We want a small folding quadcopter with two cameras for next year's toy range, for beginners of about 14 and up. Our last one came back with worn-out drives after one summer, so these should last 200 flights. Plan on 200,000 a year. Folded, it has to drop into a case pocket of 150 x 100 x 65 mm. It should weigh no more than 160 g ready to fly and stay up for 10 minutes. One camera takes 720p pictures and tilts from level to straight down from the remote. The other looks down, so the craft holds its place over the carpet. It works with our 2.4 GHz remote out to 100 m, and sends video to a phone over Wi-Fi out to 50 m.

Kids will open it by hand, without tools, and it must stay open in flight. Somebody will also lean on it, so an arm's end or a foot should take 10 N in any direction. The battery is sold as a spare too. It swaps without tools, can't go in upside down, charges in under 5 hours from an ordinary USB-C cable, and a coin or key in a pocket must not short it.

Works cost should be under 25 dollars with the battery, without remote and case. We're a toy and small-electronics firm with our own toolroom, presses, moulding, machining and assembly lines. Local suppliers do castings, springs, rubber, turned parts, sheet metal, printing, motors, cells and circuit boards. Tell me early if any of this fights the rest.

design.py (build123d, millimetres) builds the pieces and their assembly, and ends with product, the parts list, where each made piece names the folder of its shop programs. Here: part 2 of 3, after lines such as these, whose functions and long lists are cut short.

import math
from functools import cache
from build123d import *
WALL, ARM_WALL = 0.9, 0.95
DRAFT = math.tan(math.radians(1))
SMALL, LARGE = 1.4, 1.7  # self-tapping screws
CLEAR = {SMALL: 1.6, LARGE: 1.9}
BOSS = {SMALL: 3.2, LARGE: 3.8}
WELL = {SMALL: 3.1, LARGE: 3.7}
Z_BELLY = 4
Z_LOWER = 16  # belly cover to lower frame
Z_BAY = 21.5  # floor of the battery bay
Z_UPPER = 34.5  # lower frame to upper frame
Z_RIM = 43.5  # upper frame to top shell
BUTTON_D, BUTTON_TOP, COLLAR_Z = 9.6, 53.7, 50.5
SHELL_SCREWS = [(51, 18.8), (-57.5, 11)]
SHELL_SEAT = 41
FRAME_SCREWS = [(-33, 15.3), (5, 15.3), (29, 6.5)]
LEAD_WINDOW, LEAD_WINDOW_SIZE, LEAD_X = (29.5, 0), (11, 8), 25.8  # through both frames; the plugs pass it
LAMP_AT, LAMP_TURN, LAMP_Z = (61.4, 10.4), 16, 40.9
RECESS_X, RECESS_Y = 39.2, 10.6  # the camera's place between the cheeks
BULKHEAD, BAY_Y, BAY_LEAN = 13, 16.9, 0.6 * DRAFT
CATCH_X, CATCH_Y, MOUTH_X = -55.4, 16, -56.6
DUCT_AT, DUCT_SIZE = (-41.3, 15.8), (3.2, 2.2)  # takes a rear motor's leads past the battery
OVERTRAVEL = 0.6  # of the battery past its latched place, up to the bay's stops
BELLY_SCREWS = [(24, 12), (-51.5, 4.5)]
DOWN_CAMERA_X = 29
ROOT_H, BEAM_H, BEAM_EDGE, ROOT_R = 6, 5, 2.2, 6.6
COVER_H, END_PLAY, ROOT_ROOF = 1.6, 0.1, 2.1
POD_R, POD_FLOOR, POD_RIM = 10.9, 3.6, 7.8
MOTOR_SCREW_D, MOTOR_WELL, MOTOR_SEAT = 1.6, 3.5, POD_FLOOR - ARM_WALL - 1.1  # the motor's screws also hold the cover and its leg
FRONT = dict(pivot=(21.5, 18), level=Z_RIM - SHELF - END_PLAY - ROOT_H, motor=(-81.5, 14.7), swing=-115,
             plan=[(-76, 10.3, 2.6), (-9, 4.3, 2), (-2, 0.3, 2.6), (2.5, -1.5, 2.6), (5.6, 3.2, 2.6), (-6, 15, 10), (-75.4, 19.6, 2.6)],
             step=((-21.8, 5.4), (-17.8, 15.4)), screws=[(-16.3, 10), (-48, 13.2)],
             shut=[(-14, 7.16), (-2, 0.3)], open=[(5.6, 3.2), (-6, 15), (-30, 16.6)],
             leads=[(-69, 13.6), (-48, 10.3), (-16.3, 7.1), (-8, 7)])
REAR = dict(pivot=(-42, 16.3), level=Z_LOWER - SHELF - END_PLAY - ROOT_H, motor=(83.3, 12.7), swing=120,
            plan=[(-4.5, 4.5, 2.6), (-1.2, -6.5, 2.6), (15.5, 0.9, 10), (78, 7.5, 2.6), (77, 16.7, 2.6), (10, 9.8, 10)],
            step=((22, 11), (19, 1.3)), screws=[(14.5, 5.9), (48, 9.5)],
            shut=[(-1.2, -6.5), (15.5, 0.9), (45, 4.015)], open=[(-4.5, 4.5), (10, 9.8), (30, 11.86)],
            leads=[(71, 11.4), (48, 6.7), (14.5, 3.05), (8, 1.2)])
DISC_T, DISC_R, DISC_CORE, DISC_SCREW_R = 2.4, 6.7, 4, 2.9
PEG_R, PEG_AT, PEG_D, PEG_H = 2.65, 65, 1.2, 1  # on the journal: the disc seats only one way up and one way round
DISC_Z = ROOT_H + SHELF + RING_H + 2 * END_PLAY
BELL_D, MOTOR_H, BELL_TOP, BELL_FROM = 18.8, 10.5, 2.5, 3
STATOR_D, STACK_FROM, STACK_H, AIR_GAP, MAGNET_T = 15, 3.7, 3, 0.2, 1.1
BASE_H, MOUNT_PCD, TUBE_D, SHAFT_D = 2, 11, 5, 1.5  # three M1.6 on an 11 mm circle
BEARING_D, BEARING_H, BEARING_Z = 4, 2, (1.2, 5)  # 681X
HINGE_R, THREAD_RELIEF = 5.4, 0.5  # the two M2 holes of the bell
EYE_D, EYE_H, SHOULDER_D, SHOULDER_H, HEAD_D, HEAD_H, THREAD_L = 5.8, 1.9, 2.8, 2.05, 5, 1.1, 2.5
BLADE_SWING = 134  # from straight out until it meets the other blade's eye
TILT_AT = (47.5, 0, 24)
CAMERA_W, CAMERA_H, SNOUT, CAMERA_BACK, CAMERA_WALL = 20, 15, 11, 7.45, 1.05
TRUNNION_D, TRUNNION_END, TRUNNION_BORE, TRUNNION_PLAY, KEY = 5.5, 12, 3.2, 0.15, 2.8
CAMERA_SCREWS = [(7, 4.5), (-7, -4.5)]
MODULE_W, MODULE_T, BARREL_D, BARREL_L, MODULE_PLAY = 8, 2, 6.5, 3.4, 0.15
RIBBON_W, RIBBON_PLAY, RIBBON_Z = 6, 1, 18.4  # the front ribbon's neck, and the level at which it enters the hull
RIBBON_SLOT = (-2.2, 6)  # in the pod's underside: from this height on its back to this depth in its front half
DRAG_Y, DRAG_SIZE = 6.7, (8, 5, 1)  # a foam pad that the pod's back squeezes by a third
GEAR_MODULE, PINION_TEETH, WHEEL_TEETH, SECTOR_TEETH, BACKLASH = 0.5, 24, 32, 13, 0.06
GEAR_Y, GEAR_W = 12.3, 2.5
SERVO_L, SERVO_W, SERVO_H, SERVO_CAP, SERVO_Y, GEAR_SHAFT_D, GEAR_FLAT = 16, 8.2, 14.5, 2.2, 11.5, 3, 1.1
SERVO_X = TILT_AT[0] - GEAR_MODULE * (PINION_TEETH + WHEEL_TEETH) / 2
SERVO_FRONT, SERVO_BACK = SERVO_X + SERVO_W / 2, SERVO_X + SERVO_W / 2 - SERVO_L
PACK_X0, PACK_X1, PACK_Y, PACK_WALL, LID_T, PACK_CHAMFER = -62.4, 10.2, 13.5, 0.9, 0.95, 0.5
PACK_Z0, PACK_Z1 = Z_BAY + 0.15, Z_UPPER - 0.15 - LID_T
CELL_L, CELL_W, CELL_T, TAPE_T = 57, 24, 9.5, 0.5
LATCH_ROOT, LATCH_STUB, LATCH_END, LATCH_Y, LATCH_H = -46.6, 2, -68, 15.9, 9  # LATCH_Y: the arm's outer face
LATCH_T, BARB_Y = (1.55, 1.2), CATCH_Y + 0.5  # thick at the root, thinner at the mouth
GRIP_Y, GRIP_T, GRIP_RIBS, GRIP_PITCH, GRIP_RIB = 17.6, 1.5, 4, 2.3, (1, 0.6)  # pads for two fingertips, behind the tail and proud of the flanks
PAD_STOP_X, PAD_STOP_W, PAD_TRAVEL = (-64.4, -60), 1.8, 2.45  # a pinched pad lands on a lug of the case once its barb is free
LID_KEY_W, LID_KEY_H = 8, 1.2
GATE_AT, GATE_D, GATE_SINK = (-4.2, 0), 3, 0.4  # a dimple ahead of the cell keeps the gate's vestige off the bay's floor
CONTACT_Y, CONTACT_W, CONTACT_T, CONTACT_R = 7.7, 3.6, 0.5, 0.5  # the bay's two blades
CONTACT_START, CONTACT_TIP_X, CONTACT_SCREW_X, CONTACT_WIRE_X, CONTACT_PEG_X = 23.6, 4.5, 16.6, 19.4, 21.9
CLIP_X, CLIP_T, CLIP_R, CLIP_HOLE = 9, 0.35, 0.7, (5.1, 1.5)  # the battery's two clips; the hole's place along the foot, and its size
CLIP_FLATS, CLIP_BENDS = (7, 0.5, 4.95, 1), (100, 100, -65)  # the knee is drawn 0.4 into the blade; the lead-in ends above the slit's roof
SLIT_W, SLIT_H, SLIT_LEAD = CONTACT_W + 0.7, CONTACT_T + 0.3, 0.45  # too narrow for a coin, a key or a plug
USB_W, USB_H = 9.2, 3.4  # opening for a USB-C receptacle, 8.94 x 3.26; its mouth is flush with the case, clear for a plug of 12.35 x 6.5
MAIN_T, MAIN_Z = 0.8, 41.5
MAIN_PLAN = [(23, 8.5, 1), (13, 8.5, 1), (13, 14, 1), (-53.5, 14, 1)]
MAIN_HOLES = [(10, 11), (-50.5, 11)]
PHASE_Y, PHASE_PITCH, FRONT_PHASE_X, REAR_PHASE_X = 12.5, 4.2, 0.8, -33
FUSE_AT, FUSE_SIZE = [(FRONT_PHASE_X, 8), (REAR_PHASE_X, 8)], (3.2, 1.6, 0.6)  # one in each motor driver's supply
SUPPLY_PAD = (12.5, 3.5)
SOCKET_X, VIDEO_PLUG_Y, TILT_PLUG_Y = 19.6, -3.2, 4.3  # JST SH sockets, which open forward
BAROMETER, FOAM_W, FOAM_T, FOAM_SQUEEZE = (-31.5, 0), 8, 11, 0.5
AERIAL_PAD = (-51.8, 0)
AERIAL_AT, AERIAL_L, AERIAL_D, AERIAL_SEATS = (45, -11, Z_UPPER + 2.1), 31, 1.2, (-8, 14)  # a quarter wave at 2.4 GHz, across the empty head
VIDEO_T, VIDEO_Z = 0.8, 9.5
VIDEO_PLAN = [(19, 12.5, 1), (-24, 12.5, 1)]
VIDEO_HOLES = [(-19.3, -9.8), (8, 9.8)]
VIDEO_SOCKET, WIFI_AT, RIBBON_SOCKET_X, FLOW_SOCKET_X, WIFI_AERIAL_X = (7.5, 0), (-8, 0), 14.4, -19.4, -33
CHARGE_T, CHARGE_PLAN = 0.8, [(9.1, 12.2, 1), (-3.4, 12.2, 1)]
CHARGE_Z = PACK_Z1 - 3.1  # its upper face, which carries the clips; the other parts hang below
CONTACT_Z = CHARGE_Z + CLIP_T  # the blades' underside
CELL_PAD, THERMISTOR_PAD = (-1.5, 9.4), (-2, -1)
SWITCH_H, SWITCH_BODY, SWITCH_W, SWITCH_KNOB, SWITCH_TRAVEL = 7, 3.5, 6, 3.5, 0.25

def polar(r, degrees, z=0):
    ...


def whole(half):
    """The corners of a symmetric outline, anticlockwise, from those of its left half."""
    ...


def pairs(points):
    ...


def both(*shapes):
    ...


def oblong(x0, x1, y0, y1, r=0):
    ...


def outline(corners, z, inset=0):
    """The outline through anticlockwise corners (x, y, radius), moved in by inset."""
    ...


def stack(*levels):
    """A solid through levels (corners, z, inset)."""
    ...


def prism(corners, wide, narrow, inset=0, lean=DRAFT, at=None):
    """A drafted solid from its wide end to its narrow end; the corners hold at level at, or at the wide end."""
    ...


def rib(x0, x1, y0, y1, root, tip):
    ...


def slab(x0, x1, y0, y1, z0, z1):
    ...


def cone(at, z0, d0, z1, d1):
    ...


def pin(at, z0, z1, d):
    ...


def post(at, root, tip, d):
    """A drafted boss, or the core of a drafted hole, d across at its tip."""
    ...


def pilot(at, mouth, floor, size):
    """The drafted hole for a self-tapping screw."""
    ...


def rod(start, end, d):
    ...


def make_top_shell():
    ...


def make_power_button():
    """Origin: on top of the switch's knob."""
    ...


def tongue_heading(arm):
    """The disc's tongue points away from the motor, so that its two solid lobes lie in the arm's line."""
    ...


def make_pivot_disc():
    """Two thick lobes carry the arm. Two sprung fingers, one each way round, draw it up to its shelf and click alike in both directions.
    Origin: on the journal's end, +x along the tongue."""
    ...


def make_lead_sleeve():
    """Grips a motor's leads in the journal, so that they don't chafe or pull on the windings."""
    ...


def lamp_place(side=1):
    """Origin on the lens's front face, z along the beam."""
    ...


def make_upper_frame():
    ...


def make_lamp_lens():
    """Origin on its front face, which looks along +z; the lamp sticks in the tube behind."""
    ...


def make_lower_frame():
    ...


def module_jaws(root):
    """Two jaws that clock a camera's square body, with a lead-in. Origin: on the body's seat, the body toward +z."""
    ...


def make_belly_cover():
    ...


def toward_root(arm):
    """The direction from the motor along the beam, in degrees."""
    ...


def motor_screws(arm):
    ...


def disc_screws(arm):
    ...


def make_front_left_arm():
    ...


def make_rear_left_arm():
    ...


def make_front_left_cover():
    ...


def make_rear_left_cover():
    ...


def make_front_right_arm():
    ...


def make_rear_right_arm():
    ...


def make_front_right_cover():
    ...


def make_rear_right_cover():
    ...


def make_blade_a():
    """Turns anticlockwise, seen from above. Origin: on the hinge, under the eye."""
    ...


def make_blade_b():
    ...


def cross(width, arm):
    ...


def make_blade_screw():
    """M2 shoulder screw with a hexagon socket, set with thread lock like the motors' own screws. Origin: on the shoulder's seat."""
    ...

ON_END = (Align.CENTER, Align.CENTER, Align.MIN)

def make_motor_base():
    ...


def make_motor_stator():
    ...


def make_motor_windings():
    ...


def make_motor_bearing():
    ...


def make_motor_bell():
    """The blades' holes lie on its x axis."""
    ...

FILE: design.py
def make_motor_magnets():
    inner = STATOR_D / 2 + AIR_GAP
    with BuildPart() as magnets:
        with BuildSketch(Plane.XY.offset(STACK_FROM - 0.3)):
            Circle(inner + MAGNET_T)
            Circle(inner, mode=Mode.SUBTRACT)
            with PolarLocations(inner, 12):
                Rectangle(2 * MAGNET_T - 0.4, 0.8, mode=Mode.SUBTRACT)
        extrude(amount=STACK_H + 0.6)
    return magnets.part


def make_motor_shaft():
    with BuildPart() as shaft:
        add(pin((0, 0), 0.2, MOTOR_H, SHAFT_D))
        add(pin((0, 0), 0.6, 0.9, SHAFT_D) - pin((0, 0), 0.6, 0.9, 1.1), mode=Mode.SUBTRACT)
    return shaft.part


def make_motor_clip():
    with BuildPart() as clip:
        with BuildSketch(Plane.XY.offset(0.6)):
            Circle(1.4)
            Circle(0.55, mode=Mode.SUBTRACT)
            Rectangle(2, 0.8, align=(Align.MIN, Align.CENTER), mode=Mode.SUBTRACT)
        extrude(amount=0.3)
    return clip.part


def make_motor_washer():
    with BuildPart() as washer:
        add(pin((0, 0), 0.9, BEARING_Z[0] - 0.03, SHAFT_D + 0.8))
        Hole(SHAFT_D / 2)
    return washer.part


# ---------------------------------------------------------------- Camera pod. Origin: on the tilt axis, the lens looks along +z, x is the axis.
def camera_skin(way, inset):
    """The front (way 1) or back (-1) half's skin, or the room that lies inset in it."""
    skin = prism(oblong(-CAMERA_W / 2, CAMERA_W / 2, -CAMERA_H / 2, CAMERA_H / 2, 2.5), 0, way * (SNOUT - inset), inset)
    if way < 0:
        return skin & rod((-CAMERA_W, 0, 0), (CAMERA_W, 0, 0), 2 * (CAMERA_BACK - inset))
    return skin.fillet(1.4 - inset, skin.faces().sort_by(Axis.Z)[-1].edges())


def trunnions(way):
    return rod((-TRUNNION_END, 0, 0), (TRUNNION_END, 0, 0), TRUNNION_D) & slab(-15, 15, -5, 5, min(0, 5 * way), max(0, 5 * way))


def trunnion_ways():
    """A square socket for the tilt wheel on one side; the other trunnion is hollow."""
    return [slab(CAMERA_W / 2 - CAMERA_WALL - 0.3, TRUNNION_END, -KEY / 2, KEY / 2, -KEY / 2, KEY / 2), rod((-TRUNNION_END, 0, 0), (-CAMERA_W / 2 + CAMERA_WALL + 0.3, 0, 0), TRUNNION_BORE)]


def ribbon_slot(way):
    """The ribbon lies still in this slot while the pod turns round it; it bends flatwise, in a bow inside the pod."""
    half, (top, depth) = (RIBBON_W + RIBBON_PLAY) / 2, RIBBON_SLOT
    return prism(oblong(-half, half, -CAMERA_H / 2 - 1, top), -way * 0.5, depth if way > 0 else -CAMERA_BACK - 1, at=depth if way > 0 else -CAMERA_BACK)


@cache
def make_camera_front():
    seat = SNOUT + 0.4 - BARREL_L
    with BuildPart() as front:
        add([camera_skin(1, 0), trunnions(1)])
        add([camera_skin(1, CAMERA_WALL), *trunnion_ways(), ribbon_slot(1)], mode=Mode.SUBTRACT)
        add([post(at, SNOUT - 0.6, 0, BOSS[SMALL] + 0.8) & camera_skin(1, 0.3) for at in CAMERA_SCREWS])
        add([post((0, 0), SNOUT - CAMERA_WALL, seat, BARREL_D + 2 * CAMERA_WALL + 0.1), cone((0, 0), SNOUT, BARREL_D + 4, SNOUT + 0.7, BARREL_D + 2.6)])
        add([Pos(0, 0, seat) * Rot(180, 0, 90) * jaw for jaw in module_jaws(seat - SNOUT + CAMERA_WALL)])
        add([pin((0, 0), 5, SNOUT + 1, BARREL_D + 0.1), *[pilot(at, 0, 9.6, SMALL) for at in CAMERA_SCREWS]], mode=Mode.SUBTRACT)
    return front.part


@cache
def make_camera_back():
    with BuildPart() as back:
        add([camera_skin(-1, 0), trunnions(-1)])
        add([camera_skin(-1, CAMERA_WALL), *trunnion_ways(), ribbon_slot(-1)], mode=Mode.SUBTRACT)
        add([prism(oblong(*sorted((x - math.copysign(2.4, x), x * 1.5)), *sorted((y - math.copysign(2.4, y), y * 1.8)), 1), -CAMERA_BACK, 0, at=0)
             & camera_skin(-1, 0.3) for x, y in CAMERA_SCREWS])
        add([post(at, -CAMERA_BACK, -CAMERA_WALL, WELL[SMALL]) + pin(at, -CAMERA_WALL, 0, CLEAR[SMALL]) for at in CAMERA_SCREWS], mode=Mode.SUBTRACT)
    return back.part


def make_camera_module():
    """Origin: on the barrel's end."""
    with BuildPart() as module:
        add([pin((0, 0), -BARREL_L, 0, BARREL_D), slab(-MODULE_W / 2, MODULE_W / 2, -MODULE_W / 2, MODULE_W / 2, -BARREL_L - MODULE_T, -BARREL_L)])
        add([cone((0, 0), -0.6, 3.2, 0, 5.2), pin((0, 0), -1.4, -0.6, 3.2)], mode=Mode.SUBTRACT)
    return module.part


def make_flow_camera():
    """A small serial sensor in the same lens holder."""
    return make_camera_module()


def make_flow_glass():
    return make_camera_glass()


def make_camera_glass():
    with BuildPart() as glass:
        add(pin((0, 0), -1.4, -0.3, 3.2))
        fillet(glass.faces().sort_by(Axis.Z)[-1].edges(), 0.6)
    return glass.part


def gear_face(teeth, count):
    """Involute teeth of 20 degrees, the middle one on +x; fewer than all of them give a sector."""
    pitch = GEAR_MODULE * teeth / 2
    base, root, tip = pitch * math.cos(math.radians(20)), pitch - 1.25 * GEAR_MODULE, pitch + GEAR_MODULE
    involute = lambda r: math.sqrt(max(r * r / base ** 2 - 1, 0)) - math.acos(min(base / r, 1))
    half = lambda r: math.degrees(math.pi / 2 / teeth - BACKLASH / 2 / pitch + involute(pitch) - involute(r))
    edges, ends = [], []
    for a in (360 / teeth * (k - count // 2) for k in range(count)):
        rise, fall = ([polar(r, a + side * half(r)) for r in (root, base, pitch, (pitch + tip) / 2, tip)] for side in (-1, 1))
        edges += [Edge.make_line(*rise[:2]), Edge.make_spline(rise[1:]), Edge.make_line(rise[-1], fall[-1]), Edge.make_spline(fall[:0:-1]), Edge.make_line(fall[1], fall[0])]
        ends += [rise[0], fall[0]]
    close = [ends[0]] if count == teeth else [Vector(-1, 0), Vector(-1, 0), ends[0]]
    gaps = ends[1:] + close
    return Face(Wire(edges + [Edge.make_line(p, q) for p, q in zip(gaps[::2], gaps[1::2])]))


def shaft_section(grow=0):
    return Face(Wire.make_circle(GEAR_SHAFT_D / 2 + grow)) - Pos(GEAR_FLAT + grow + 1, 0) * Face.make_rect(2, 4)


@cache
def make_tilt_pinion():
    with BuildPart() as pinion:
        extrude(gear_face(PINION_TEETH, PINION_TEETH), amount=GEAR_W, dir=(0, 0, 1))
        add(pin((0, 0), GEAR_W, GEAR_W + 1.2, GEAR_SHAFT_D + 1.4))  # the frame's wall, just beyond it, keeps the pinion on
        extrude(shaft_section(-0.04), amount=GEAR_W, dir=(0, 0, 1), mode=Mode.SUBTRACT)
    return pinion.part


SECTOR_TURN = 4 * 360 / WHEEL_TEETH + 180 / WHEEL_TEETH  # from the gap that meets the pinion to the sector's middle


@cache
def make_tilt_wheel():
    """A sector with a square stub, which the camera's halves hold between them."""
    with BuildPart() as wheel:
        extrude(Rot(0, 0, 180 - SECTOR_TURN) * gear_face(WHEEL_TEETH, SECTOR_TEETH), amount=GEAR_W, dir=(0, 0, 1))
        add([pin((0, 0), TRUNNION_END - GEAR_Y, GEAR_W, TRUNNION_D - 0.5), pin((0, 0), GEAR_W, GEAR_W + 1, 3)])
        add(slab(-KEY / 2, KEY / 2, -KEY / 2, KEY / 2, TRUNNION_END - GEAR_Y - 2.8, TRUNNION_END - GEAR_Y))
        add(pin((0, 0), -2, GEAR_W + 1, 1.2), mode=Mode.SUBTRACT)
    return wheel.part


def make_tilt_servo():
    """Origin: on the gear cap's face."""
    with BuildPart() as servo:
        add(slab(SERVO_BACK - SERVO_X, SERVO_FRONT - SERVO_X, -SERVO_W / 2, SERVO_W / 2, -SERVO_H, -SERVO_CAP))
        fillet(servo.edges().filter_by(Axis.Z), 0.6)
        add(pin((0, 0), -SERVO_CAP, 0, SERVO_W - 0.6))
        add(pin((0, 0), -3, 0, GEAR_SHAFT_D + 0.06), mode=Mode.SUBTRACT)
    return servo.part


def make_tilt_servo_shaft():
    with BuildPart() as shaft:
        add(pin((0, 0), -2.97, GEAR_Y - SERVO_Y, GEAR_SHAFT_D))
        extrude(Pos(0, 0, GEAR_Y - SERVO_Y) * shaft_section(), amount=GEAR_W, dir=(0, 0, 1))
    return shaft.part


# ---------------------------------------------------------------- Battery module and contacts
PACK = whole([(PACK_X1, PACK_Y, 2.2), (PACK_X0 + 0.9, PACK_Y, 1.5), (PACK_X0, 0, 100)])


def pack(inset):
    """The case's skin with its chamfered lower edge, or the room that lies inset in it."""
    level = lambda z, more=0: (PACK, z, inset + more + (PACK_Z1 - z) * BAY_LEAN)
    foot = [level(PACK_Z0 + inset)] if inset else [level(PACK_Z0, PACK_CHAMFER), level(PACK_Z0 + PACK_CHAMFER)]
    return stack(*foot, level(PACK_Z1))


def latch():
    """The left of two sprung arms; pinching their ribbed pads draws the barbs out of the bay's catches, and gives a grip to pull by."""
    stub, (rib_w, rib_h), (root_t, mouth_t) = LATCH_ROOT + LATCH_STUB, GRIP_RIB, LATCH_T
    ribs = [corner for x in (LATCH_END + GRIP_PITCH * k for k in reversed(range(GRIP_RIBS)))
            for corner in ((x + rib_w + 0.15, GRIP_Y), (x + rib_w, GRIP_Y + rib_h), (x + 0.15, GRIP_Y + rib_h), (x, GRIP_Y))]
    corners = [(LATCH_ROOT, LATCH_Y - root_t - 0.4), (LATCH_ROOT, PACK_Y - 0.6), (stub, PACK_Y - 0.6), (stub, LATCH_Y - 0.7), (stub - 0.8, LATCH_Y),
               (CATCH_X + 3.4, LATCH_Y), (CATCH_X + 0.9, BARB_Y), (CATCH_X + 0.06, BARB_Y), (CATCH_X + 0.06, LATCH_Y), (MOUTH_X - OVERTRAVEL - 0.2, LATCH_Y),
               (MOUTH_X - 2.6, GRIP_Y), *ribs, (LATCH_END, GRIP_Y - GRIP_T), (MOUTH_X - 3.2, GRIP_Y - GRIP_T), (MOUTH_X - 0.9, LATCH_Y - mouth_t), (LATCH_ROOT - 0.5, LATCH_Y - root_t)]
    return prism([(x, y, 0) for x, y in corners], PACK_Z1, PACK_Z1 - LATCH_H, lean=BAY_LEAN)


def pad_stop():
    """A lug on the case's left rear corner, under the middle of the pad: it takes the fingers' force off the sprung arm."""
    face = GRIP_Y - GRIP_T - PAD_TRAVEL
    return prism(oblong(*PAD_STOP_X, face - PAD_STOP_W, face, 0.4), PACK_Z1, PACK_Z1 - LATCH_H, lean=BAY_LEAN)


def pack_notches():
    """For the USB socket, the two blades, and the key that locates the lid's tail."""
    notch = lambda y, w, z: rib(PACK_X1 - PACK_WALL - 0.2, PACK_X1 + 2, y - w / 2, y + w / 2, PACK_Z1 + 1, z)
    lead_in = stack(*[(oblong(PACK_X1 - back, PACK_X1 + 2, CONTACT_Y - w / 2, CONTACT_Y + w / 2), z, 0)
                      for z, back, w in ((CONTACT_Z - SLIT_LEAD - 0.1, -0.1, SLIT_W - 0.04), (CONTACT_Z, SLIT_LEAD, SLIT_W))])
    return [notch(0, USB_W, CHARGE_Z - CHARGE_T - USB_H), *both(notch(CONTACT_Y, SLIT_W, CONTACT_Z) + lead_in),
            rib(PACK_X0 - 1, PACK_X0 + 1.6, -LID_KEY_W / 2, LID_KEY_W / 2, PACK_Z1 + 1, PACK_Z1 - LID_KEY_H)]


@cache
def make_battery_case():
    """Closed all round the cell."""
    floor, under_board = PACK_Z0 + PACK_WALL, CHARGE_Z - CHARGE_T
    with BuildPart() as case:
        add([pack(0), *both(latch(), pad_stop())])
        add(pack(PACK_WALL), mode=Mode.SUBTRACT)
        add(both(*[rib(x - 0.45, x + 0.45, PACK_Y - 2.1, PACK_Y - 0.6, floor, under_board) for x in (0.8, 6)]))  # carry the charge board
        add(both(rib(CHARGE_PLAN[1][0] - 1.05, CHARGE_PLAN[1][0] - 0.15, PACK_Y - 2.1, PACK_Y - 0.6, floor, CHARGE_Z + 0.5)))  # part cell and board
        add(cone(GATE_AT, floor, GATE_D + 2 * PACK_WALL + 2 * GATE_SINK, floor + GATE_SINK, GATE_D + 2 * PACK_WALL))
        add([*pack_notches(), cone(GATE_AT, PACK_Z0, GATE_D + 2 * GATE_SINK, PACK_Z0 + GATE_SINK, GATE_D)], mode=Mode.SUBTRACT)
        with BuildSketch(Plane.XY.offset(PACK_Z0)):
            with Locations((3.5, 0)), GridLocations(2.4, 1, 4, 1):  # air for the charger, whose lamp shows through them
                SlotOverall(16, 1, rotation=90)
        extrude(amount=PACK_WALL, mode=Mode.SUBTRACT)
    return case.part


@cache
def make_battery_lid():
    """Welded on by ultrasound. Its tongues in the case's notches locate it; over the cell it is flat, with room for the cell to swell by 9 percent."""
    # The ridge that melts in the weld is left out
    top, inside, lip = PACK_Z1 + LID_T, PACK_X1 - PACK_WALL - 0.15, CONTACT_Z + SLIT_H
    with BuildPart() as lid:
        add(stack((PACK, PACK_Z1, 0), (PACK, top - PACK_CHAMFER + 0.1, 0.01), (PACK, top, PACK_CHAMFER)))
        add(both(rib(1.5, 4.5, PACK_Y - PACK_WALL - 1.4, PACK_Y - PACK_WALL - 0.18, PACK_Z1, CHARGE_Z)))  # hold the charge board down
        add(rib(inside, PACK_X1 - 0.07, -USB_W / 2 + 0.1, USB_W / 2 - 0.1, PACK_Z1, CHARGE_Z - CHARGE_T))  # shuts the socket's notch
        add(both(stack(*[(oblong(inside, PACK_X1 - back, CONTACT_Y - SLIT_W / 2 + 0.1, CONTACT_Y + SLIT_W / 2 - 0.1), z, inset)
                         for z, back, inset in ((lip, SLIT_LEAD, 0.03), (lip + SLIT_LEAD, 0, 0.025), (PACK_Z1, 0, 0))])))  # leave a slit for each blade
        add(rib(PACK_X0 + 0.3, PACK_X0 + 1.5, -LID_KEY_W / 2 + 0.1, LID_KEY_W / 2 - 0.1, PACK_Z1, PACK_Z1 - LID_KEY_H + 0.05))
    return lid.part


def make_cell():
    with BuildPart() as cell:
        Box(CELL_L - 4.5, CELL_W, CELL_T, align=(Align.MIN, Align.CENTER, Align.MIN))
        fillet(cell.edges().filter_by(Axis.X), 2.5)
        fillet(cell.faces().sort_by(Axis.X)[0].edges(), 1)
    return cell.part


def make_cell_guard():
    """The cell's protection board, under tape."""
    with BuildPart() as guard:
        add(slab(CELL_L - 4.5, CELL_L - 1, 1.5 - CELL_W / 2, CELL_W / 2 - 1.5, 1, 5))
        fillet(guard.faces().sort_by(Axis.X)[-1].edges(), 0.5)
    return guard.part


def foam_pad(length, width, thickness):
    with BuildPart() as pad:
        with BuildSketch():
            RectangleRounded(length, width, 1)
        extrude(amount=thickness)
    return pad.part


def make_cell_tape():
    return foam_pad(40, 16, TAPE_T)


def make_barometer_pad():
    """Open-cell foam. Its adhesive face sticks to the top shell; the bare one lies on the sensor, whose port stays open."""
    return foam_pad(FOAM_W, FOAM_W, FOAM_T)


def make_drag_pad():
    """Soft foam; its drag of about 2 N mm keeps the camera from flopping in the gears' play."""
    return foam_pad(*DRAG_SIZE)


def bent_strip(flats, bends, thickness, radius, width):
    """A strip whose underside starts at the origin and runs along +x; a positive bend folds it up."""
    at, heading, under, over = Vector(0, 0, 0), 0, [], []
    way = lambda degrees: Vector(math.cos(math.radians(degrees)), 0, math.sin(math.radians(degrees)))
    for flat, bend in zip(flats, (*bends, 0)):
        up, end = way(heading + 90), at + way(heading) * flat
        under.append(Edge.make_line(at, end))
        over.append(Edge.make_line(at + up * thickness, end + up * thickness))
        at = end
        if bend:
            r = radius + thickness if bend > 0 else -radius
            centre = end + up * r
            for edges, reach in ((under, r), (over, r - thickness)):
                edges.append(Edge.make_three_point_arc(*[centre - way(heading + 90 + bend * f) * reach for f in (0, 0.5, 1)]))
            heading += bend
            at = centre - way(heading + 90) * r
    ends = [Edge.make_line((0, 0, 0), (0, 0, thickness)), Edge.make_line(at, at + way(heading + 90) * thickness)]
    return Solid.extrude(Pos(0, -width / 2) * Face(Wire(under + over + ends)), (0, width, 0))


CONTACT_FLATS = (CONTACT_START - BULKHEAD, Z_UPPER - CONTACT_Z - 2 * CONTACT_R - CONTACT_T, BULKHEAD - 2 * CONTACT_R - CONTACT_T - CONTACT_TIP_X)
CONTACT_BENDS = (-90, 90)
CONTACT_HOLES = [(CONTACT_START - x, d) for x, d in ((CONTACT_SCREW_X, CLEAR[SMALL]), (CONTACT_WIRE_X, 1), (CONTACT_PEG_X, PEG_D + 0.1))]


@cache
def make_bay_contact():
    """A stiff blade; it wipes 2.8 past the clip's knee, so that the battery's place along the bay doesn't matter."""
    with BuildPart() as contact:
        add(bent_strip(CONTACT_FLATS, CONTACT_BENDS, CONTACT_T, CONTACT_R, CONTACT_W))
        add([pin((x, 0), 0, 1, d) for x, d in CONTACT_HOLES], mode=Mode.SUBTRACT)
    return contact.part


@cache
def make_battery_clip():
    """Lies inside the case, behind its slit, and grips the blade from both sides with about 3 N."""
    with BuildPart() as clip:
        add(bent_strip(CLIP_FLATS, CLIP_BENDS, CLIP_T, CLIP_R, CONTACT_W))
        add(pin((CLIP_HOLE[0], 0), 0, CLIP_T, CLIP_HOLE[1]), mode=Mode.SUBTRACT)  # solder wicks through it, behind the blade's tip
    return clip.part


# ---------------------------------------------------------------- Boards and small bought parts
def bare_board(half, holes, thickness):
    with BuildPart() as board:
        extrude(Face(outline(whole(half), 0)), amount=thickness, dir=(0, 0, 1))
        for at in holes:
            add(pin(at, 0, thickness, CLEAR[SMALL]), mode=Mode.SUBTRACT)
    return board.part


def make_main_board():
    return bare_board(MAIN_PLAN, pairs(MAIN_HOLES), MAIN_T)


def make_video_board():
    return bare_board(VIDEO_PLAN, VIDEO_HOLES, VIDEO_T)


def make_charge_board():
    return bare_board(CHARGE_PLAN, [], CHARGE_T)


def make_switch_body():
    with BuildPart() as body:
        Box(SWITCH_W, SWITCH_W, SWITCH_BODY, align=ON_END)
        with GridLocations(7.4, 4.5, 2, 2):
            Box(1.6, 0.7, 0.3, align=ON_END)
        add(pin((0, 0), SWITCH_BODY - 0.8 - SWITCH_TRAVEL, SWITCH_BODY, SWITCH_KNOB + 0.2), mode=Mode.SUBTRACT)
    return body.part


def make_switch_knob():
    with BuildPart() as knob:
        add(pin((0, 0), SWITCH_BODY - 0.8, SWITCH_H, SWITCH_KNOB))
        chamfer(knob.faces().sort_by(Axis.Z)[-1].edges(), 0.15)
    return knob.part


@cache
def make_motor_fuse():
    with BuildPart() as fuse:
        Box(*FUSE_SIZE, align=ON_END)
    return fuse.part


def make_lamp():
    with BuildPart() as lamp:
        Cylinder(1.5, 5.16, align=ON_END)
        fillet(lamp.faces().sort_by(Axis.Z)[-1].edges(), 1.45)
        Cylinder(1.9, 1, align=ON_END)
        with GridLocations(2.54, 1, 2, 1):
            Box(0.5, 0.5, 4, align=(Align.CENTER, Align.CENTER, Align.MAX))
    return lamp.part


def make_wifi_aerial():
    with BuildPart() as aerial:
        Box(6, 12, 0.6, align=ON_END)
        add(rod((0, -3, 0.9), (0, 3, 0.9), 1.2))
    return aerial.part


def make_radio_aerial():
    """The stripped end of a thin coaxial lead, in its sleeve; along +y from where the braid ends."""
    with BuildPart() as aerial:
        add(rod((0, 0, 0), (0, AERIAL_L, 0), AERIAL_D))
    return aerial.part


@cache
def make_screw(d, length, tapping=True):
    """Pan head with a cross recess."""
    head_r, head_h = (0.95 * d, 0.83 * d) if tapping else (d, 0.81 * d)
    tip, point = (0.1 * d, 0.8 * d) if tapping else (0.375 * d, 0.12 * d)
    with BuildPart() as screw:
        with BuildSketch(Plane.XZ):
            with BuildLine():
                Polyline((0.66 * head_r, head_h), (0, head_h), (0, -length), (tip, -length), (d / 2, point - length), (d / 2, 0), (head_r, 0), (head_r, head_h / 2))
                TangentArc((head_r, head_h / 2), (0.66 * head_r, head_h), tangent=(0, 1))
            make_face()
        revolve(axis=Axis.Z)
        with BuildSketch(Plane.XY.offset(head_h)):
            Polygon(*cross(d, 0.25 * d), align=None)
        extrude(amount=-0.6 * head_h, mode=Mode.SUBTRACT)
    return screw.part


# ---------------------------------------------------------------- Places
# name, sizes, side, the blades' kind, and as it lies folded: the bell's turn and the headings of its two blades
ARMS = [("front left", FRONT, 1, "B", 43.5, (-14.3, -10.3)), ("front right", FRONT, -1, "A", -46.5, (10.8, 5.1)),
        ("rear left", REAR, 1, "A", 133, (187.5, 182)), ("rear right", REAR, -1, "B", -53, (176, 178.5))]
OVER = Rot(180, 0, 0)


def on_arm(arm, side, x=0, y=0, z=0):
    return Vector(arm["pivot"][0] + x, side * (arm["pivot"][1] + y), arm["level"] + z)


def motor_place(arm, side, turn):
    return Pos(on_arm(arm, side, *arm["motor"], POD_FLOOR)) * Rot(0, 0, turn)


ROOTS = [Pos(on_arm(arm, side)) for _, arm, side, *_ in ARMS]
STATORS = [motor_place(arm, side, side * toward_root(arm)) for _, arm, side, *_ in ARMS]
BELLS = [motor_place(arm, side, turn) for _, arm, side, _, turn, _ in ARMS]
DISCS = [Pos(on_arm(arm, side, z=DISC_Z)) * Rot(0, 0, side * tongue_heading(arm)) for _, arm, side, *_ in ARMS]
HINGES = [(name, kind, (bell * Pos(r, 0, MOTOR_H)).position, heading) for (name, _, _, kind, _, headings), bell in zip(ARMS, BELLS)
          for r, heading in zip((HINGE_R, -HINGE_R), headings)]
CAMERA = Plane(TILT_AT, x_dir=(0, 1, 0), z_dir=(1, 0, 0)).location
across = lambda x, y: Plane((x, y, TILT_AT[2]), x_dir=(1, 0, 0), z_dir=(0, 1, 0)).location
LENSES = [CAMERA * Pos(0, 0, SNOUT + 0.4), Pos(DOWN_CAMERA_X, 0, Z_BELLY + 0.1) * OVER]
LAMPS = [lamp_place(side) * Pos(0, 0, -6.2) for side in (1, -1)]
SWITCH = Pos(0, 0, MAIN_Z + MAIN_T)
CELL = Pos(PACK_X0 + 2.1, 0, PACK_Z0 + PACK_WALL + TAPE_T)
WIFI_AERIAL = Pos(WIFI_AERIAL_X, 0, Z_BELLY + WALL)
DRAG_PAD = Plane((RECESS_X + (Z_UPPER - TILT_AT[2]) * DRAFT, DRAG_Y, TILT_AT[2]), x_dir=(-DRAFT, 0, 1), z_dir=(1, 0, DRAFT)).location

if __name__ == "__main__":
    base, stator, windings, bearing = make_motor_base(), make_motor_stator(), make_motor_windings(), make_motor_bearing()
    bell, magnets, shaft, clip, washer = make_motor_bell(), make_motor_magnets(), make_motor_shaft(), make_motor_clip(), make_motor_washer()
    blade_b, lamp, sleeve = make_blade_b(), make_lamp(), make_lead_sleeve()
    short_screw, long_screw, large_screw = make_screw(SMALL, 4), make_screw(SMALL, 5), make_screw(LARGE, 5)
    assembly = Compound(children=[
        make_upper_frame(),  # Upper frame-1
        make_lower_frame(),  # Lower frame-1
        make_top_shell(),  # Top shell-1
        make_belly_cover(),  # Belly cover-1
        ROOTS[0] * make_front_left_arm(),  # Front left arm-1
        ROOTS[1] * make_front_right_arm(),  # Front right arm-1
        ROOTS[2] * make_rear_left_arm(),  # Rear left arm-1
        ROOTS[3] * make_rear_right_arm(),  # Rear right arm-1
        ROOTS[0] * make_front_left_cover(),  # Front left cover-1
        ROOTS[1] * make_front_right_cover(),  # Front right cover-1
        ROOTS[2] * make_rear_left_cover(),  # Rear left cover-1
        ROOTS[3] * make_rear_right_cover(),  # Rear right cover-1
        *[place * make_pivot_disc() for place in DISCS],  # Pivot disc
        *[place * sleeve for place in ROOTS],  # Lead sleeve
        *[place * base for place in STATORS],  # Motor base
        *[place * stator for place in STATORS],  # Motor stator
        *[place * windings for place in STATORS],  # Motor windings
        *[place * Pos(0, 0, z) * bearing for place in STATORS for z in BEARING_Z],  # Motor bearing
        *[place * bell for place in BELLS],  # Motor bell
        *[place * magnets for place in BELLS],  # Motor magnets
        *[place * shaft for place in BELLS],  # Motor shaft
        *[place * clip for place in BELLS],  # Motor clip
        *[place * washer for place in BELLS],  # Motor washer
        *[Pos(at + Vector(0, 0, END_PLAY)) * Rot(0, 0, heading) * make_blade_a() for _, kind, at, heading in HINGES if kind == "A"],  # Blade A
        *[Pos(at + Vector(0, 0, END_PLAY)) * Rot(0, 0, heading) * blade_b for _, kind, at, heading in HINGES if kind == "B"],  # Blade B
        *[Pos(at) * make_blade_screw() for _, _, at, _ in HINGES],  # Blade screw
        CAMERA * make_camera_front(),  # Camera front-1
        CAMERA * make_camera_back(),  # Camera back-1
        LENSES[0] * make_camera_module(),  # Camera module-1
        LENSES[0] * make_camera_glass(),  # Camera glass-1
        LENSES[1] * make_flow_camera(),  # Flow camera-1
        LENSES[1] * make_flow_glass(),  # Flow glass-1
        across(TILT_AT[0], GEAR_Y) * make_tilt_wheel(),  # Tilt wheel-1
        across(SERVO_X, GEAR_Y) * make_tilt_pinion(),  # Tilt pinion-1
        across(SERVO_X, SERVO_Y) * make_tilt_servo(),  # Tilt servo-1
        across(SERVO_X, SERVO_Y) * make_tilt_servo_shaft(),  # Tilt servo shaft-1
        DRAG_PAD * make_drag_pad(),  # Drag pad-1
        *[lamp_place(side) * make_lamp_lens() for side in (1, -1)],  # Lamp lens
        *[place * lamp for place in LAMPS],  # Lamp
        Pos(0, 0, MAIN_Z) * make_main_board(),  # Main board-1
        SWITCH * make_switch_body(),  # Power switch-1
        SWITCH * make_switch_knob(),  # Power switch knob-1
        *[Pos(*at, MAIN_Z + MAIN_T) * make_motor_fuse() for at in pairs(FUSE_AT)],  # Motor fuse
        SWITCH * Pos(0, 0, SWITCH_H) * make_power_button(),  # Power button-1
        Pos(*BAROMETER, MAIN_Z + MAIN_T - FOAM_SQUEEZE) * make_barometer_pad(),  # Barometer pad-1
        Pos(AERIAL_AT) * make_radio_aerial(),  # Radio aerial-1
        Pos(0, 0, VIDEO_Z) * make_video_board(),  # Video board-1
        WIFI_AERIAL * make_wifi_aerial(),  # Video aerial-1
        make_battery_case(),  # Battery case-1
        make_battery_lid(),  # Battery lid-1
        CELL * make_cell(),  # Cell-1
        CELL * make_cell_guard(),  # Cell guard-1
        CELL * Pos(26, 0, -TAPE_T) * make_cell_tape(),  # Cell tape-1
        Pos(0, 0, CHARGE_Z) * OVER * make_charge_board(),  # Charge board-1
        *[Pos(CLIP_X, side * CONTACT_Y, CHARGE_Z) * Rot(0, 0, 180) * make_battery_clip() for side in (1, -1)],  # Battery clip
        *[Pos(CONTACT_START, side * CONTACT_Y, Z_UPPER) * Rot(0, 0, 180) * make_bay_contact() for side in (1, -1)],  # Bay contact
        *[Pos(on_arm(arm, side, *at, MOTOR_SEAT)) * OVER * make_screw(MOTOR_SCREW_D, 4, False) for _, arm, side, *_ in ARMS for at in motor_screws(arm)],  # Motor screw
        *[Pos(on_arm(arm, side, *at, -0.4)) * OVER * short_screw for _, arm, side, *_ in ARMS for at in arm["screws"]],  # Cover screw
        *[Pos(on_arm(arm, side, *at, DISC_Z + DISC_T)) * make_screw(SMALL, 6) for _, arm, side, *_ in ARMS for at in disc_screws(arm)],  # Disc screw
        *[Pos(*at, Z_UPPER + WALL) * short_screw for at in pairs(FRAME_SCREWS)],  # Frame screw
        *[Pos(*at, SHELL_SEAT - WALL) * OVER * large_screw for at in pairs(SHELL_SCREWS)],  # Shell screw

        *[Pos(*at, Z_LOWER - WALL) * OVER * large_screw for at in pairs(BELLY_SCREWS)],  # Belly screw
        *[Pos(*at, MAIN_Z + MAIN_T) * short_screw for at in pairs(MAIN_HOLES)],  # Main board screw
        *[Pos(*at, VIDEO_Z + VIDEO_T) * short_screw for at in VIDEO_HOLES],  # Video board screw
        *[Pos(CONTACT_SCREW_X, side * CONTACT_Y, Z_UPPER + CONTACT_T) * short_screw for side in (1, -1)],  # Contact screw
        *[CAMERA * Pos(*at, -CAMERA_WALL) * OVER * long_screw for at in CAMERA_SCREWS],  # Camera screw
    ])

    # ------------------------------------------------------------ Cables
    def cable(d, finish, way, bend=3.3):
        """Runs through corners (body, point), each rounded to bend x d where there is room."""
        bodies, points = [body for body, _ in way], [Vector(p) for _, p in way]
        runs = [b - a for a, b in zip(points, points[1:])]
        wants = [0, *[bend * max(d, 0.6) * math.tan(math.radians(u.get_angle(v)) / 2) for u, v in zip(runs, runs[1:])], 0]
        room = [min(1, 0.97 * run.length / max(a + b, 1e-6)) for run, a, b in zip(runs, wants, wants[1:])]
        through = [(bodies[0], points[0], runs[0])]
        for k, (u, v) in enumerate(zip(runs, runs[1:]), 1):
            cut = wants[k] * min(room[k - 1], room[k])
            ends = [(points[k] - u.normalized() * cut, u), (points[k] + v.normalized() * cut, v)] if cut > 0.2 else [(points[k], u.normalized() + v.normalized())]
            through += [(bodies[k], p, t) for p, t in ends if (p - through[-1][1]).length > 0.4]
        through.append((bodies[-1], points[-1], runs[-1]))
        return {"d": d, "finish": finish, "through": [[body, [round(v, 3) for v in p], [round(v, 4) for v in t.normalized()]] for body, p, t in through]}

    def on(body, *points):
        return [(body, Vector(p)) for p in points]

    def strand(way, r, degrees):
        """One lead of a bundle, r off its middle line."""
        runs = [(b - a).normalized() for (_, a), (_, b) in zip(way, way[1:])]
        off, lead = Plane((0, 0, 0), z_dir=runs[0]).x_dir.rotate(Axis((0, 0, 0), runs[0]), degrees) * r, []
        for (body, p), u, v in zip(way, runs[:1] + runs, runs + runs[-1:]):
            middle = u + v
            lead.append((body, p + off - u * (off.dot(middle) / u.dot(middle))))
            off -= middle * (2 * off.dot(middle) / middle.dot(middle))
        return lead

    def flipped(way, side):
        return [(body, Vector(p.X, side * p.Y, p.Z)) for body, p in way]

    LEAD_D, BOARD_TOP = 0.8, MAIN_Z + MAIN_T  # 28 AWG

    def motor_leads(name, arm, side):
        at, body = lambda x, y, z: on_arm(arm, 1, x, y, z), name + " arm"
        slot = Vector(arm["motor"]) + polar(6.2, toward_root(arm))
        x, y = arm["pivot"]
        way = on(body, at(slot.X, slot.Y, POD_FLOOR + STACK_FROM - 0.9), at(slot.X, slot.Y, 1.55), *[at(*p, 1.55) for p in arm["leads"]], at(0, 0, 1.55), at(0, 0, 4.5))
        if arm is FRONT:
            way += on("frame", (x, y, Z_RIM + 1), (x, y, Z_RIM + 5), (x - 7, y - 4.4, Z_RIM + 5), (10, PHASE_Y + 0.4, Z_RIM + 4.4))
            pads = [FRONT_PHASE_X + k * PHASE_PITCH for k in (1, 0, -1)]
        else:
            way += on("frame", (x, y, Z_LOWER + 2.2), (*DUCT_AT, Z_BAY - 0.3), (*DUCT_AT, Z_UPPER - 2), (DUCT_AT[0], DUCT_AT[1] - 0.5, Z_UPPER + 2), (DUCT_AT[0], DUCT_AT[1] - 0.5, BOARD_TOP + 1))
            pads = [REAR_PHASE_X + k * PHASE_PITCH for k in (-1, 0, 1)]
        leads = []
        for k, (pad, colour) in enumerate(zip(pads, ("red", "yellow", "black"))):
            lead, high = strand(way, 0.58 * LEAD_D, 120 * k), BOARD_TOP + 3.6 + 0.9 * k
            if arm is REAR:
                lead += on("frame", (lead[-1][1].X, lead[-1][1].Y, high))
            leads.append(cable(LEAD_D, colour + " plastic", flipped(lead + on("frame", (pad, PHASE_Y, high), (pad, PHASE_Y, BOARD_TOP)), side)))
        return leads

    def supply_leads(side, colour):
        pad, tail = Vector(SUPPLY_PAD[0], side * SUPPLY_PAD[1], MAIN_Z), Vector(CONTACT_WIRE_X, side * CONTACT_Y, Z_UPPER + CONTACT_T + 0.7)
        guard, cell_pad = (CELL * Pos(CELL_L - 1, side * 1.1, 2.6)).position, Vector(CELL_PAD[0], side * CELL_PAD[1], CHARGE_Z - CHARGE_T)
        return [cable(1.3, colour, on("frame", tail, (CONTACT_WIRE_X - 1.5, side * 4.3, tail.Z + 0.3), (pad.X, pad.Y, tail.Z + 0.8), pad)),
                cable(1.3, colour, on("battery", guard, (7, guard.Y, guard.Z), (7, cell_pad.Y, guard.Z), (cell_pad.X, cell_pad.Y, guard.Z), cell_pad))]

    def lamp_leads(side):
        legs = [(LAMPS[side < 0] * Pos(side * x, 0, -4)).position for x in (1.27, -1.27)]
        return [cable(0.6, colour + " plastic", on("frame", leg, leg - polar(4, side * LAMP_TURN), (36, side * y, MAIN_Z - 1.5), (MAIN_PLAN[0][0], side * y, MAIN_Z - 1.5)))
                for leg, y, colour in zip(legs, (1.5, 0.5), ("red", "black"))]

    def video_lead(k, colour):
        y, top = k - 1.5, VIDEO_Z + VIDEO_T + 4.3
        return cable(0.6, colour + " plastic", on("frame", (VIDEO_SOCKET[0], y, top), (VIDEO_SOCKET[0], y, top + 3.5), (12, y - 6.2, top + 3.5), (20, y - 6.2, top + 3.5), (LEAD_X, 0.7 * y - 6, 24),
                                                  (LEAD_X, 0.7 * y - 5.5, 28.5), (LEAD_X, 0.7 * y - 2, 32.5), (LEAD_X, 0.7 * y - 2, Z_UPPER + 2),
                                                  (28.5, VIDEO_PLUG_Y + y - 0.5, MAIN_Z - 3), (28.5, VIDEO_PLUG_Y + y, BOARD_TOP + 1.5), (MAIN_PLAN[0][0], VIDEO_PLUG_Y + y, BOARD_TOP + 1.5)))

    def tilt_lead(k, colour):
        y, z, plug = 2.4 + 0.7 * k, TILT_AT[2], TILT_PLUG_Y + k
        return cable(0.6, colour + " plastic", on("frame", (SERVO_BACK, y, z), (SERVO_BACK - 3.5, y, z), (SERVO_BACK - 3.5, y, z + 6.5), (LEAD_X, y, z + 6.5),
                                                  (LEAD_X, y, Z_UPPER + 2), (28.5, plug, MAIN_Z - 3), (28.5, plug, BOARD_TOP + 1.5), (MAIN_PLAN[0][0], plug, BOARD_TOP + 1.5)))

    sensor, sensor_pad = (CELL * Pos(CELL_L - 1, -THERMISTOR_PAD[1], 4)).position, Vector(THERMISTOR_PAD[0], -THERMISTOR_PAD[1], CHARGE_Z - CHARGE_T)
    thermistor_lead = cable(0.6, "white plastic", on("battery", sensor, (sensor_pad.X, sensor_pad.Y, sensor.Z), sensor_pad))
    x0, _, z0 = TILT_AT
    module_x, ribbon_z = x0 + SNOUT + 0.4 - BARREL_L - MODULE_T, VIDEO_Z + VIDEO_T + 1
    # The front ribbon bows over the tilt axis, and lies in a fold under the servo that lets the belly stand off while it is plugged in.
    # The lower one runs under the video board and round its tail; both sockets open on the board's upper side.
    fold_z, under_z, tail = (RIBBON_Z + ribbon_z) / 2, VIDEO_Z - 2.8, VIDEO_PLAN[1][0]
    ribbons = [cable(0.15, "#c8781e plastic", on("camera", (module_x, 0, z0 - MODULE_W / 2), (module_x - 2.6, 0, z0 - MODULE_W / 2))
                     + on("frame", (x0 + 1.5, 0, z0 + 1.5), (x0 - 2.5, 0, z0 - 0.5), (RECESS_X - 0.5, 0, RIBBON_Z), (13, 0, RIBBON_Z), (13, 0, fold_z), (26, 0, fold_z), (26, 0, ribbon_z),
                          (VIDEO_PLAN[0][0], 0, ribbon_z))),
               cable(0.15, "#c8781e plastic", on("frame", (DOWN_CAMERA_X - MODULE_W / 2, 0, VIDEO_Z - 0.2), (DOWN_CAMERA_X - 6, 0, VIDEO_Z - 0.2), (VIDEO_PLAN[0][0] + 1, 0, under_z),
                                                 (tail - 4, 0, under_z), (tail - 4, 0, ribbon_z), (tail, 0, ribbon_z)))]
    feed, over_module = (WIFI_AERIAL * Pos(0, 3, 0.9)).position, VIDEO_Z + VIDEO_T + 3
    coax = cable(0.8, "grey plastic", on("frame", (WIFI_AT[0] - 4, 4.5, over_module), (tail - 1, 5, over_module), (tail - 5, 8, feed.Z + 1.2), (feed.X, 8, feed.Z + 0.4), feed))
    x, y, z = AERIAL_AT
    radio_coax = cable(0.8, "black plastic", on("frame", (*AERIAL_PAD, BOARD_TOP), (*AERIAL_PAD, BOARD_TOP + 3.8), (-42, -6.5, BOARD_TOP + 3.8), (31, -6.5, BOARD_TOP + 3.8),
                                                (x, y - 4, BOARD_TOP + 1.5), (x, y - 4, z), AERIAL_AT))

    # ------------------------------------------------------------ Who belongs where
    def copies(piece, count=1, group=0):
        return [f"{piece}-{group * count + k + 1}" for k in range(count)]

    def stator_of(k):
        return [*copies("Motor base", 1, k), *copies("Motor stator", 1, k), *copies("Motor windings", 1, k), *copies("Motor bearing", 2, k)]

    def bell_of(k):
        return [f"Motor {part}-{k + 1}" for part in ("bell", "magnets", "shaft", "clip", "washer")]

    def put(what, way=None, travel=15):
        return {"put": what, "from": way, "travel": travel} if way else {"put": what}

    UP, DOWN = [0, 0, 1], [0, 0, -1]
    bodies = {"frame": ["Upper frame-1"],
              "camera": ["Camera front-1", "Camera back-1", "Camera module-1", "Camera glass-1", "Tilt wheel-1", *copies("Camera screw", 2)],
              "pinion": ["Tilt pinion-1", "Tilt servo shaft-1"], "button": ["Power button-1", "Power switch knob-1"],
              "battery": ["Battery case-1", "Battery lid-1", "Cell-1", "Cell guard-1", "Cell tape-1", "Charge board-1", *copies("Battery clip", 2)]}
    joints, stops, drives, bends, arm_groups, last_steps, blade_copies = [], [], [], [], [], [], []
    unfold, spread, spin = {}, {}, {}
    for k, (name, arm, side, kind, turn, headings) in enumerate(ARMS):
        link, cover, disc = f"{name.capitalize()} arm-1", f"{name.capitalize()} cover-1", f"Pivot disc-{k + 1}"
        shelf, fold, swing = "Upper frame-1" if arm is FRONT else "Belly cover-1", name + " fold", abs(arm["swing"])
        first = {} if arm is FRONT else {name.replace("rear", "front") + " fold": abs(FRONT["swing"])}  # the front leg stands in the rear arm's way
        bodies[name + " arm"] = [link, cover, disc, f"Lead sleeve-{k + 1}", *stator_of(k), *copies("Motor screw", 3, k), *copies("Cover screw", 2, k), *copies("Disc screw", 2, k)]
        bodies[name + " rotor"] = [*bell_of(k), *copies("Blade screw", 2, k)]
        joints += [{"name": fold, "type": "hinge", "on": "frame", "moves": name + " arm", "at": on_arm(arm, side, z=ROOT_H), "axis": [0, 0, side * arm["swing"] / swing],
                    "range": [0, swing], "after": first, "holds_by": [disc, shelf]},
                   {"name": name + " rotor", "type": "hinge", "on": name + " arm", "moves": name + " rotor", "at": BELLS[k].position, "axis": UP if kind == "A" else DOWN,
                    "after": {**first, fold: swing}}]
        stops += [{"joint": fold, "at": at, "between": [link, shelf]} for at in (0, swing)]
        bends.append([disc, shelf])
        drives.append({"joint": name + " rotor", "by": [f"Motor base-{k + 1}", f"Motor bell-{k + 1}"], "rated": 0.0045, "peak": 0.007, "speed": 8500 * 6})  # hovers at 6000 rpm and 0.0036
        unfold[fold], spin[name + " rotor"] = swing, 2160
        for n, heading in enumerate(headings):
            blade = f"{name} blade {n + 1}"
            blade_copies.append(f"Blade {kind}-{sum(c.startswith('Blade ' + kind) for c in blade_copies) + 1}")
            bodies[blade] = blade_copies[-1:]
            out = spread[blade] = round((turn + 180 * n - heading + 180) % 360 - 180, 1)
            joints.append({"name": blade, "type": "hinge", "on": name + " rotor", "moves": blade, "at": HINGES[2 * k + n][2], "axis": UP,
                           "range": sorted((0, out + math.copysign(BLADE_SWING, out))), "after": {**first, fold: swing}, "holds_by": "load"})  # the spin flings it out
        blading = [put(blade_copies[-1:], UP), put(blade_copies[-2:-1], UP), put(copies("Blade screw", 2, k), UP)]
        arm_groups.append({"group": name, "steps": [put([link]), put(stator_of(k) + bell_of(k), UP), put(copies("Lead sleeve", 1, k), UP), put([cover], DOWN),
                                                    put(copies("Motor screw", 3, k), DOWN, 40), put(copies("Cover screw", 2, k), DOWN), *(blading if arm is REAR else [])]})
        last_steps += blading if arm is FRONT else []
    GEAR_RATIO, LATCH_TURN = WHEEL_TEETH / PINION_TEETH, 6
    joints += [{"name": "camera tilt", "type": "hinge", "on": "frame", "moves": "camera", "at": TILT_AT, "axis": [0, 1, 0], "range": [0, 90]},
               {"name": "pinion", "type": "hinge", "on": "frame", "moves": "pinion", "at": [SERVO_X, SERVO_Y, TILT_AT[2]], "axis": [0, 1, 0]},
               {"name": "power button", "type": "slide", "on": "frame", "moves": "button", "at": [0, 0, COLLAR_Z], "axis": DOWN, "range": [0, SWITCH_TRAVEL],
                "holds_by": ["Power switch knob-1", "Power switch-1"]},
               {"name": "battery", "type": "slide", "on": "frame", "moves": "battery", "at": [-25, 0, Z_BAY + 6], "axis": [-1, 0, 0], "range": [0, 76], "comes_out": True,
                "after": {"left latch": LATCH_TURN, "right latch": LATCH_TURN}}]  # starts at the latched place, without the overtravel
    stops += [{"joint": "camera tilt", "at": 0, "between": ["Camera front-1", "Upper frame-1"]}, {"joint": "camera tilt", "at": 90, "between": ["Camera front-1", "Belly cover-1"]},
              {"joint": "power button", "at": SWITCH_TRAVEL, "between": ["Power switch knob-1", "Power switch-1"]}]
    drives.append({"joint": "camera tilt", "by": ["Tilt servo-1", "Tilt servo shaft-1"], "rated": 0.01, "peak": 0.015, "speed": 60})  # 120 degrees of the servo
    bends += [[f"Battery clip-{k}", f"Bay contact-{k}"] for k in (1, 2)] + [["Drag pad-1", f"Camera {half}-1"] for half in ("back", "front")]

    def made(name, material, finish, **more):
        return {name: {"folder": name.lower().replace(" ", "_"), "material": material, "finish": finish, **more}}

    def bought(name, what, material, finish, grams, **more):
        return {name: {"bought": what, "material": material, "finish": finish, "grams": grams, **more}}

    def tapped(d, pitch, points, z0, z1):
        return [{"male": False, "d": d, "pitch": pitch, "from": [p.X, p.Y, z0], "to": [p.X, p.Y, z1]} for p in points]

    GREY, DARK, BLACK = "#c6c7c2 plastic", "#45474d plastic", "#26282c plastic"
    MOTOR = "brushless outrunner motor 1503, 3500 KV, 3.7 V, 2 A, 3 A peak, two ball bearings, blade seat 2 x M2"
    MODULE = "camera module 8 x 8, 720p, 8-bit parallel, 2.8 / 1.5 / 3.3 V, ribbon 80 long and 6 wide with a 24-way 0.5 mm tail"
    FLOW = "optical-flow camera module 8 x 8, 2-bit serial, 2.8 V with 3.3 V signals, ribbon 65 long and 5.5 wide with a 10-way 0.5 mm tail"
    SERVO = "micro servo 2 g, 16 x 8.2 x 14.5 without ears, with potentiometer, 130 deg, 3 to 5 V, 0.3 A, 0.009 N m, 0.02 N m at stall"
    POUCH, TACT = "lithium polymer pouch cell 952457, 3.7 V, 1600 mAh, 15 A, with protection and thermistor", "tactile switch 6 x 6 x 7, surface mount, 1.6 N"
    pieces = {
        **made("Top shell", "ABS", GREY), **made("Upper frame", "ABS", GREY), **made("Lower frame", "ABS", GREY), **made("Belly cover", "ABS", GREY),
        **made("Power button", "ABS", GREY), **made("Battery case", "ABS", GREY), **made("Battery lid", "ABS", GREY),
        **{key: entry for name, *_ in ARMS for part in ("arm", "cover") for key, entry in made(f"{name.capitalize()} {part}", "ABS", DARK).items()},
        **made("Pivot disc", "acetal (POM)", "white plastic", flexible=True), **made("Blade A", "PA6", BLACK), **made("Blade B", "PA6", BLACK),
        **made("Blade screw", "cold-heading steel C10C", "blackened steel", threads=[{"male": True, "d": 2, "pitch": 0.4, "from": [0, 0, 0], "to": [0, 0, -THREAD_L]}]),
        **made("Camera front", "ABS", BLACK), **made("Camera back", "ABS", BLACK), **made("Lamp lens", "PC", "clear"),
        **made("Tilt wheel", "acetal (POM)", "white plastic"), **made("Tilt pinion", "PA6", "white plastic"),
        **made("Bay contact", "brass C260", "gold"), **made("Battery clip", "phosphor bronze", "gold", flexible=True),
        **made("Main board", "FR4", "green plastic"), **made("Video board", "FR4", "green plastic"), **made("Charge board", "FR4", "green plastic"),
        **made("Barometer pad", "foam", "black foam"), **made("Cell tape", "foam", "black foam"), **made("Drag pad", "foam", "black foam"),
        **bought("Motor base", MOTOR, "aluminium", "black anodised", 0.5, threads=tapped(1.6, 0.35, [polar(MOUNT_PCD / 2, a) for a in (60, 180, 300)], 0, BASE_H)),
        **bought("Motor stator", MOTOR, "silicon steel", "green paint", 1.6), **bought("Motor windings", MOTOR, "copper", "copper", 1.1),
        **bought("Motor bearing", MOTOR, "bearing steel", "steel", 0.12), **bought("Motor magnets", MOTOR, "neodymium", "nickel", 1.2),
        **bought("Motor bell", MOTOR, "aluminium and steel", "nickel", 2.2, threads=tapped(2, 0.4, [polar(HINGE_R, a) for a in (0, 180)], MOTOR_H - THREAD_RELIEF, MOTOR_H - BELL_TOP)),
        **bought("Motor shaft", MOTOR, "stainless steel", "steel", 0.13), **bought("Motor clip", MOTOR, "spring steel", "blackened steel", 0.01),
        **bought("Motor washer", MOTOR, "brass", "brass", 0.005),
        **bought("Camera module", MODULE, "plastic", "black plastic", 0.35), **bought("Camera glass", MODULE, "glass", "#1c2a55 plastic", 0.02),
        **bought("Flow camera", FLOW, "plastic", "black plastic", 0.35), **bought("Flow glass", FLOW, "glass", "#1c2a55 plastic", 0.02),
        **bought("Tilt servo", SERVO, "plastic", "black plastic", 1.95), **bought("Tilt servo shaft", SERVO, "acetal", "white plastic", 0.05),
        **bought("Power switch", TACT, "pa6", "black plastic", 0.25), **bought("Power switch knob", TACT, "pom", "black plastic", 0.05),
        **bought("Motor fuse", "fuse 3 A, fast, 1206, surface mount, opens within 5 s at 6 A", "ceramic", "white plastic", 0.01),
        **bought("Cell", POUCH, "foil pouch, lithium polymer", "silver foil", 24), **bought("Cell guard", POUCH, "circuit board under polyimide tape", "yellow tape", 0.7),
        **bought("Radio aerial", "wire antenna 2.4 GHz, 31 mm, on a coaxial lead 0.81 x 120", "copper", "black plastic", 0.2),
        **bought("Video aerial", "adhesive Wi-Fi antenna 2.4 GHz, 12 x 6, with coaxial lead", "FR4", "black plastic", 0.15),
        **bought("Lead sleeve", "silicone cable sleeve 1.8 x 2.7", "silicone rubber", "black rubber", 0.012),
        "Lamp": {"bought": "LED 3", "finish": "clear"}, "Motor screw": {"bought": "ISO7045 M1.6x4", "finish": "blackened steel"},
        **{f"{name} screw": {"bought": f"TAPPING {size}", "finish": "blackened steel"} for size, names in (
            ("1.4x4", ("Cover", "Video board", "Contact", "Frame", "Main board")), ("1.4x5", ("Camera",)), ("1.4x6", ("Disc",)), ("1.7x5", ("Shell", "Belly"))) for name in names}}

    product = {
        "name": "Folding brushless quadcopter with two cameras",
        "yearly": 200000,
        "pieces": pieces,
        "bodies": bodies,
        "joins": [["Camera module-1", "Camera front-1", "glue"], ["Flow camera-1", "Belly cover-1", "glue"],
                  ["Tilt pinion-1", "Tilt servo shaft-1", "press"], ["Drag pad-1", "Lower frame-1", "glue"],
                  ["Tilt servo-1", "Lower frame-1", "glue"],  # fills the mouldings' play; the cradles take the torque
                  *[[f"Lamp-{k}", f"Lamp lens-{k}", "glue"] for k in (1, 2)],
                  *[[f"Lead sleeve-{k}", f"{name.capitalize()} arm-1", "press"] for k, (name, *_) in enumerate(ARMS, 1)],
                  ["Power switch-1", "Main board-1", "solder"], *[[fuse, "Main board-1", "solder"] for fuse in copies("Motor fuse", 4)], ["Power button-1", "Power switch knob-1", "press"], ["Radio aerial-1", "Upper frame-1", "glue"],
                  ["Barometer pad-1", "Top shell-1", "glue"], ["Video aerial-1", "Belly cover-1", "glue"],
                  ["Battery lid-1", "Battery case-1", "weld"], ["Cell tape-1", "Battery case-1", "glue"], ["Cell-1", "Cell tape-1", "glue"],
                  ["Cell guard-1", "Cell-1", "glue"],  # it comes welded to the cell's tabs and taped
                  *[[contact, "Charge board-1", "solder"] for contact in copies("Battery clip", 2)]],
        "joints": joints,
        "stops": stops,
        "couples": [{"follows": "pinion", "drive": "camera tilt", "ratio": -GEAR_RATIO, "between": ["Tilt pinion-1", "Tilt wheel-1"]}],
        "limbs": [{"name": name + " latch", "of": "Battery case-1", "box": [[LATCH_END - 1, min(side * 13.8, side * 19), Z_BAY], [LATCH_ROOT - 0.1, max(side * 13.8, side * 19), Z_UPPER]],
                   "at": [LATCH_ROOT, side * (LATCH_Y - LATCH_T[0] / 2), PACK_Z1 - LATCH_H / 2], "axis": [0, 0, side], "range": [0, LATCH_TURN]} for name, side in (("left", 1), ("right", -1))],
        "bends": bends,
        "drives": drives,
        "tools": [{"on": "Camera module-1", "at": LENSES[0].position, "payload_kg": 0}],
        "balances": True,
        # Rails
        #   CELL 3.7 V, 12 A peak: cell and its protection, charge board, clips, bay blades, 22 AWG leads, main board; switched off, it feeds only the button
        #   VBAT, 12 A peak: from CELL by two SiS415DNT; the button turns them on, and the processor then holds them
        #   VBUS 5 V, 0.5 A: USB-C socket to the charger, with the module out of the craft
        #   +3V3, 0.2 A: the main board's regulator, from CELL and switched with VBAT; its chips all run down to 2.2 V
        #   video board, 0.6 A from switched VBAT by the four-wire lead; a step-up converter holds 3.7 V down to 2.5 V of cell, ahead of its 3.3, 2.8 and 1.5 V
        # Loads
        #   each rotor, 3 A peak: from VBAT by its own 3 A fuse; three half bridges (SiA449DJ, CSD16301Q2) under an EFM8 that reads the back-EMF and cuts a stall, by three 28 AWG leads through the journal
        #   tilt servo, 0.3 A: VBAT and a pulse from the processor, by three leads and a plug; lamps, 2 x 15 mA: a transistor, by four leads and a plug
        #   cameras: the video board, each by its own ribbon and socket; inertial sensor, barometer and button: on the main board; aerials: by coaxial leads
        #   stop: the radio's command ends the throttle signals; a long press resets the processor without its help, and both rails drop on release; no brakes or fans
        # The leads end at their sockets without their plugs, and the bead of glue that holds the motors' leads on the board is left out
        "cables": [*[lead for name, arm, side, *_ in ARMS for lead in motor_leads(name, arm, side)],
                   *supply_leads(1, "red plastic"), *supply_leads(-1, "black plastic"), thermistor_lead, *lamp_leads(1), *lamp_leads(-1),
                   *[video_lead(k, colour) for k, colour in enumerate(("red", "black", "white", "yellow"))], *[tilt_lead(k, colour) for k, colour in zip((-1, 0, 1), ("brown", "red", "orange"))],
                   *ribbons, coax, radio_coax],
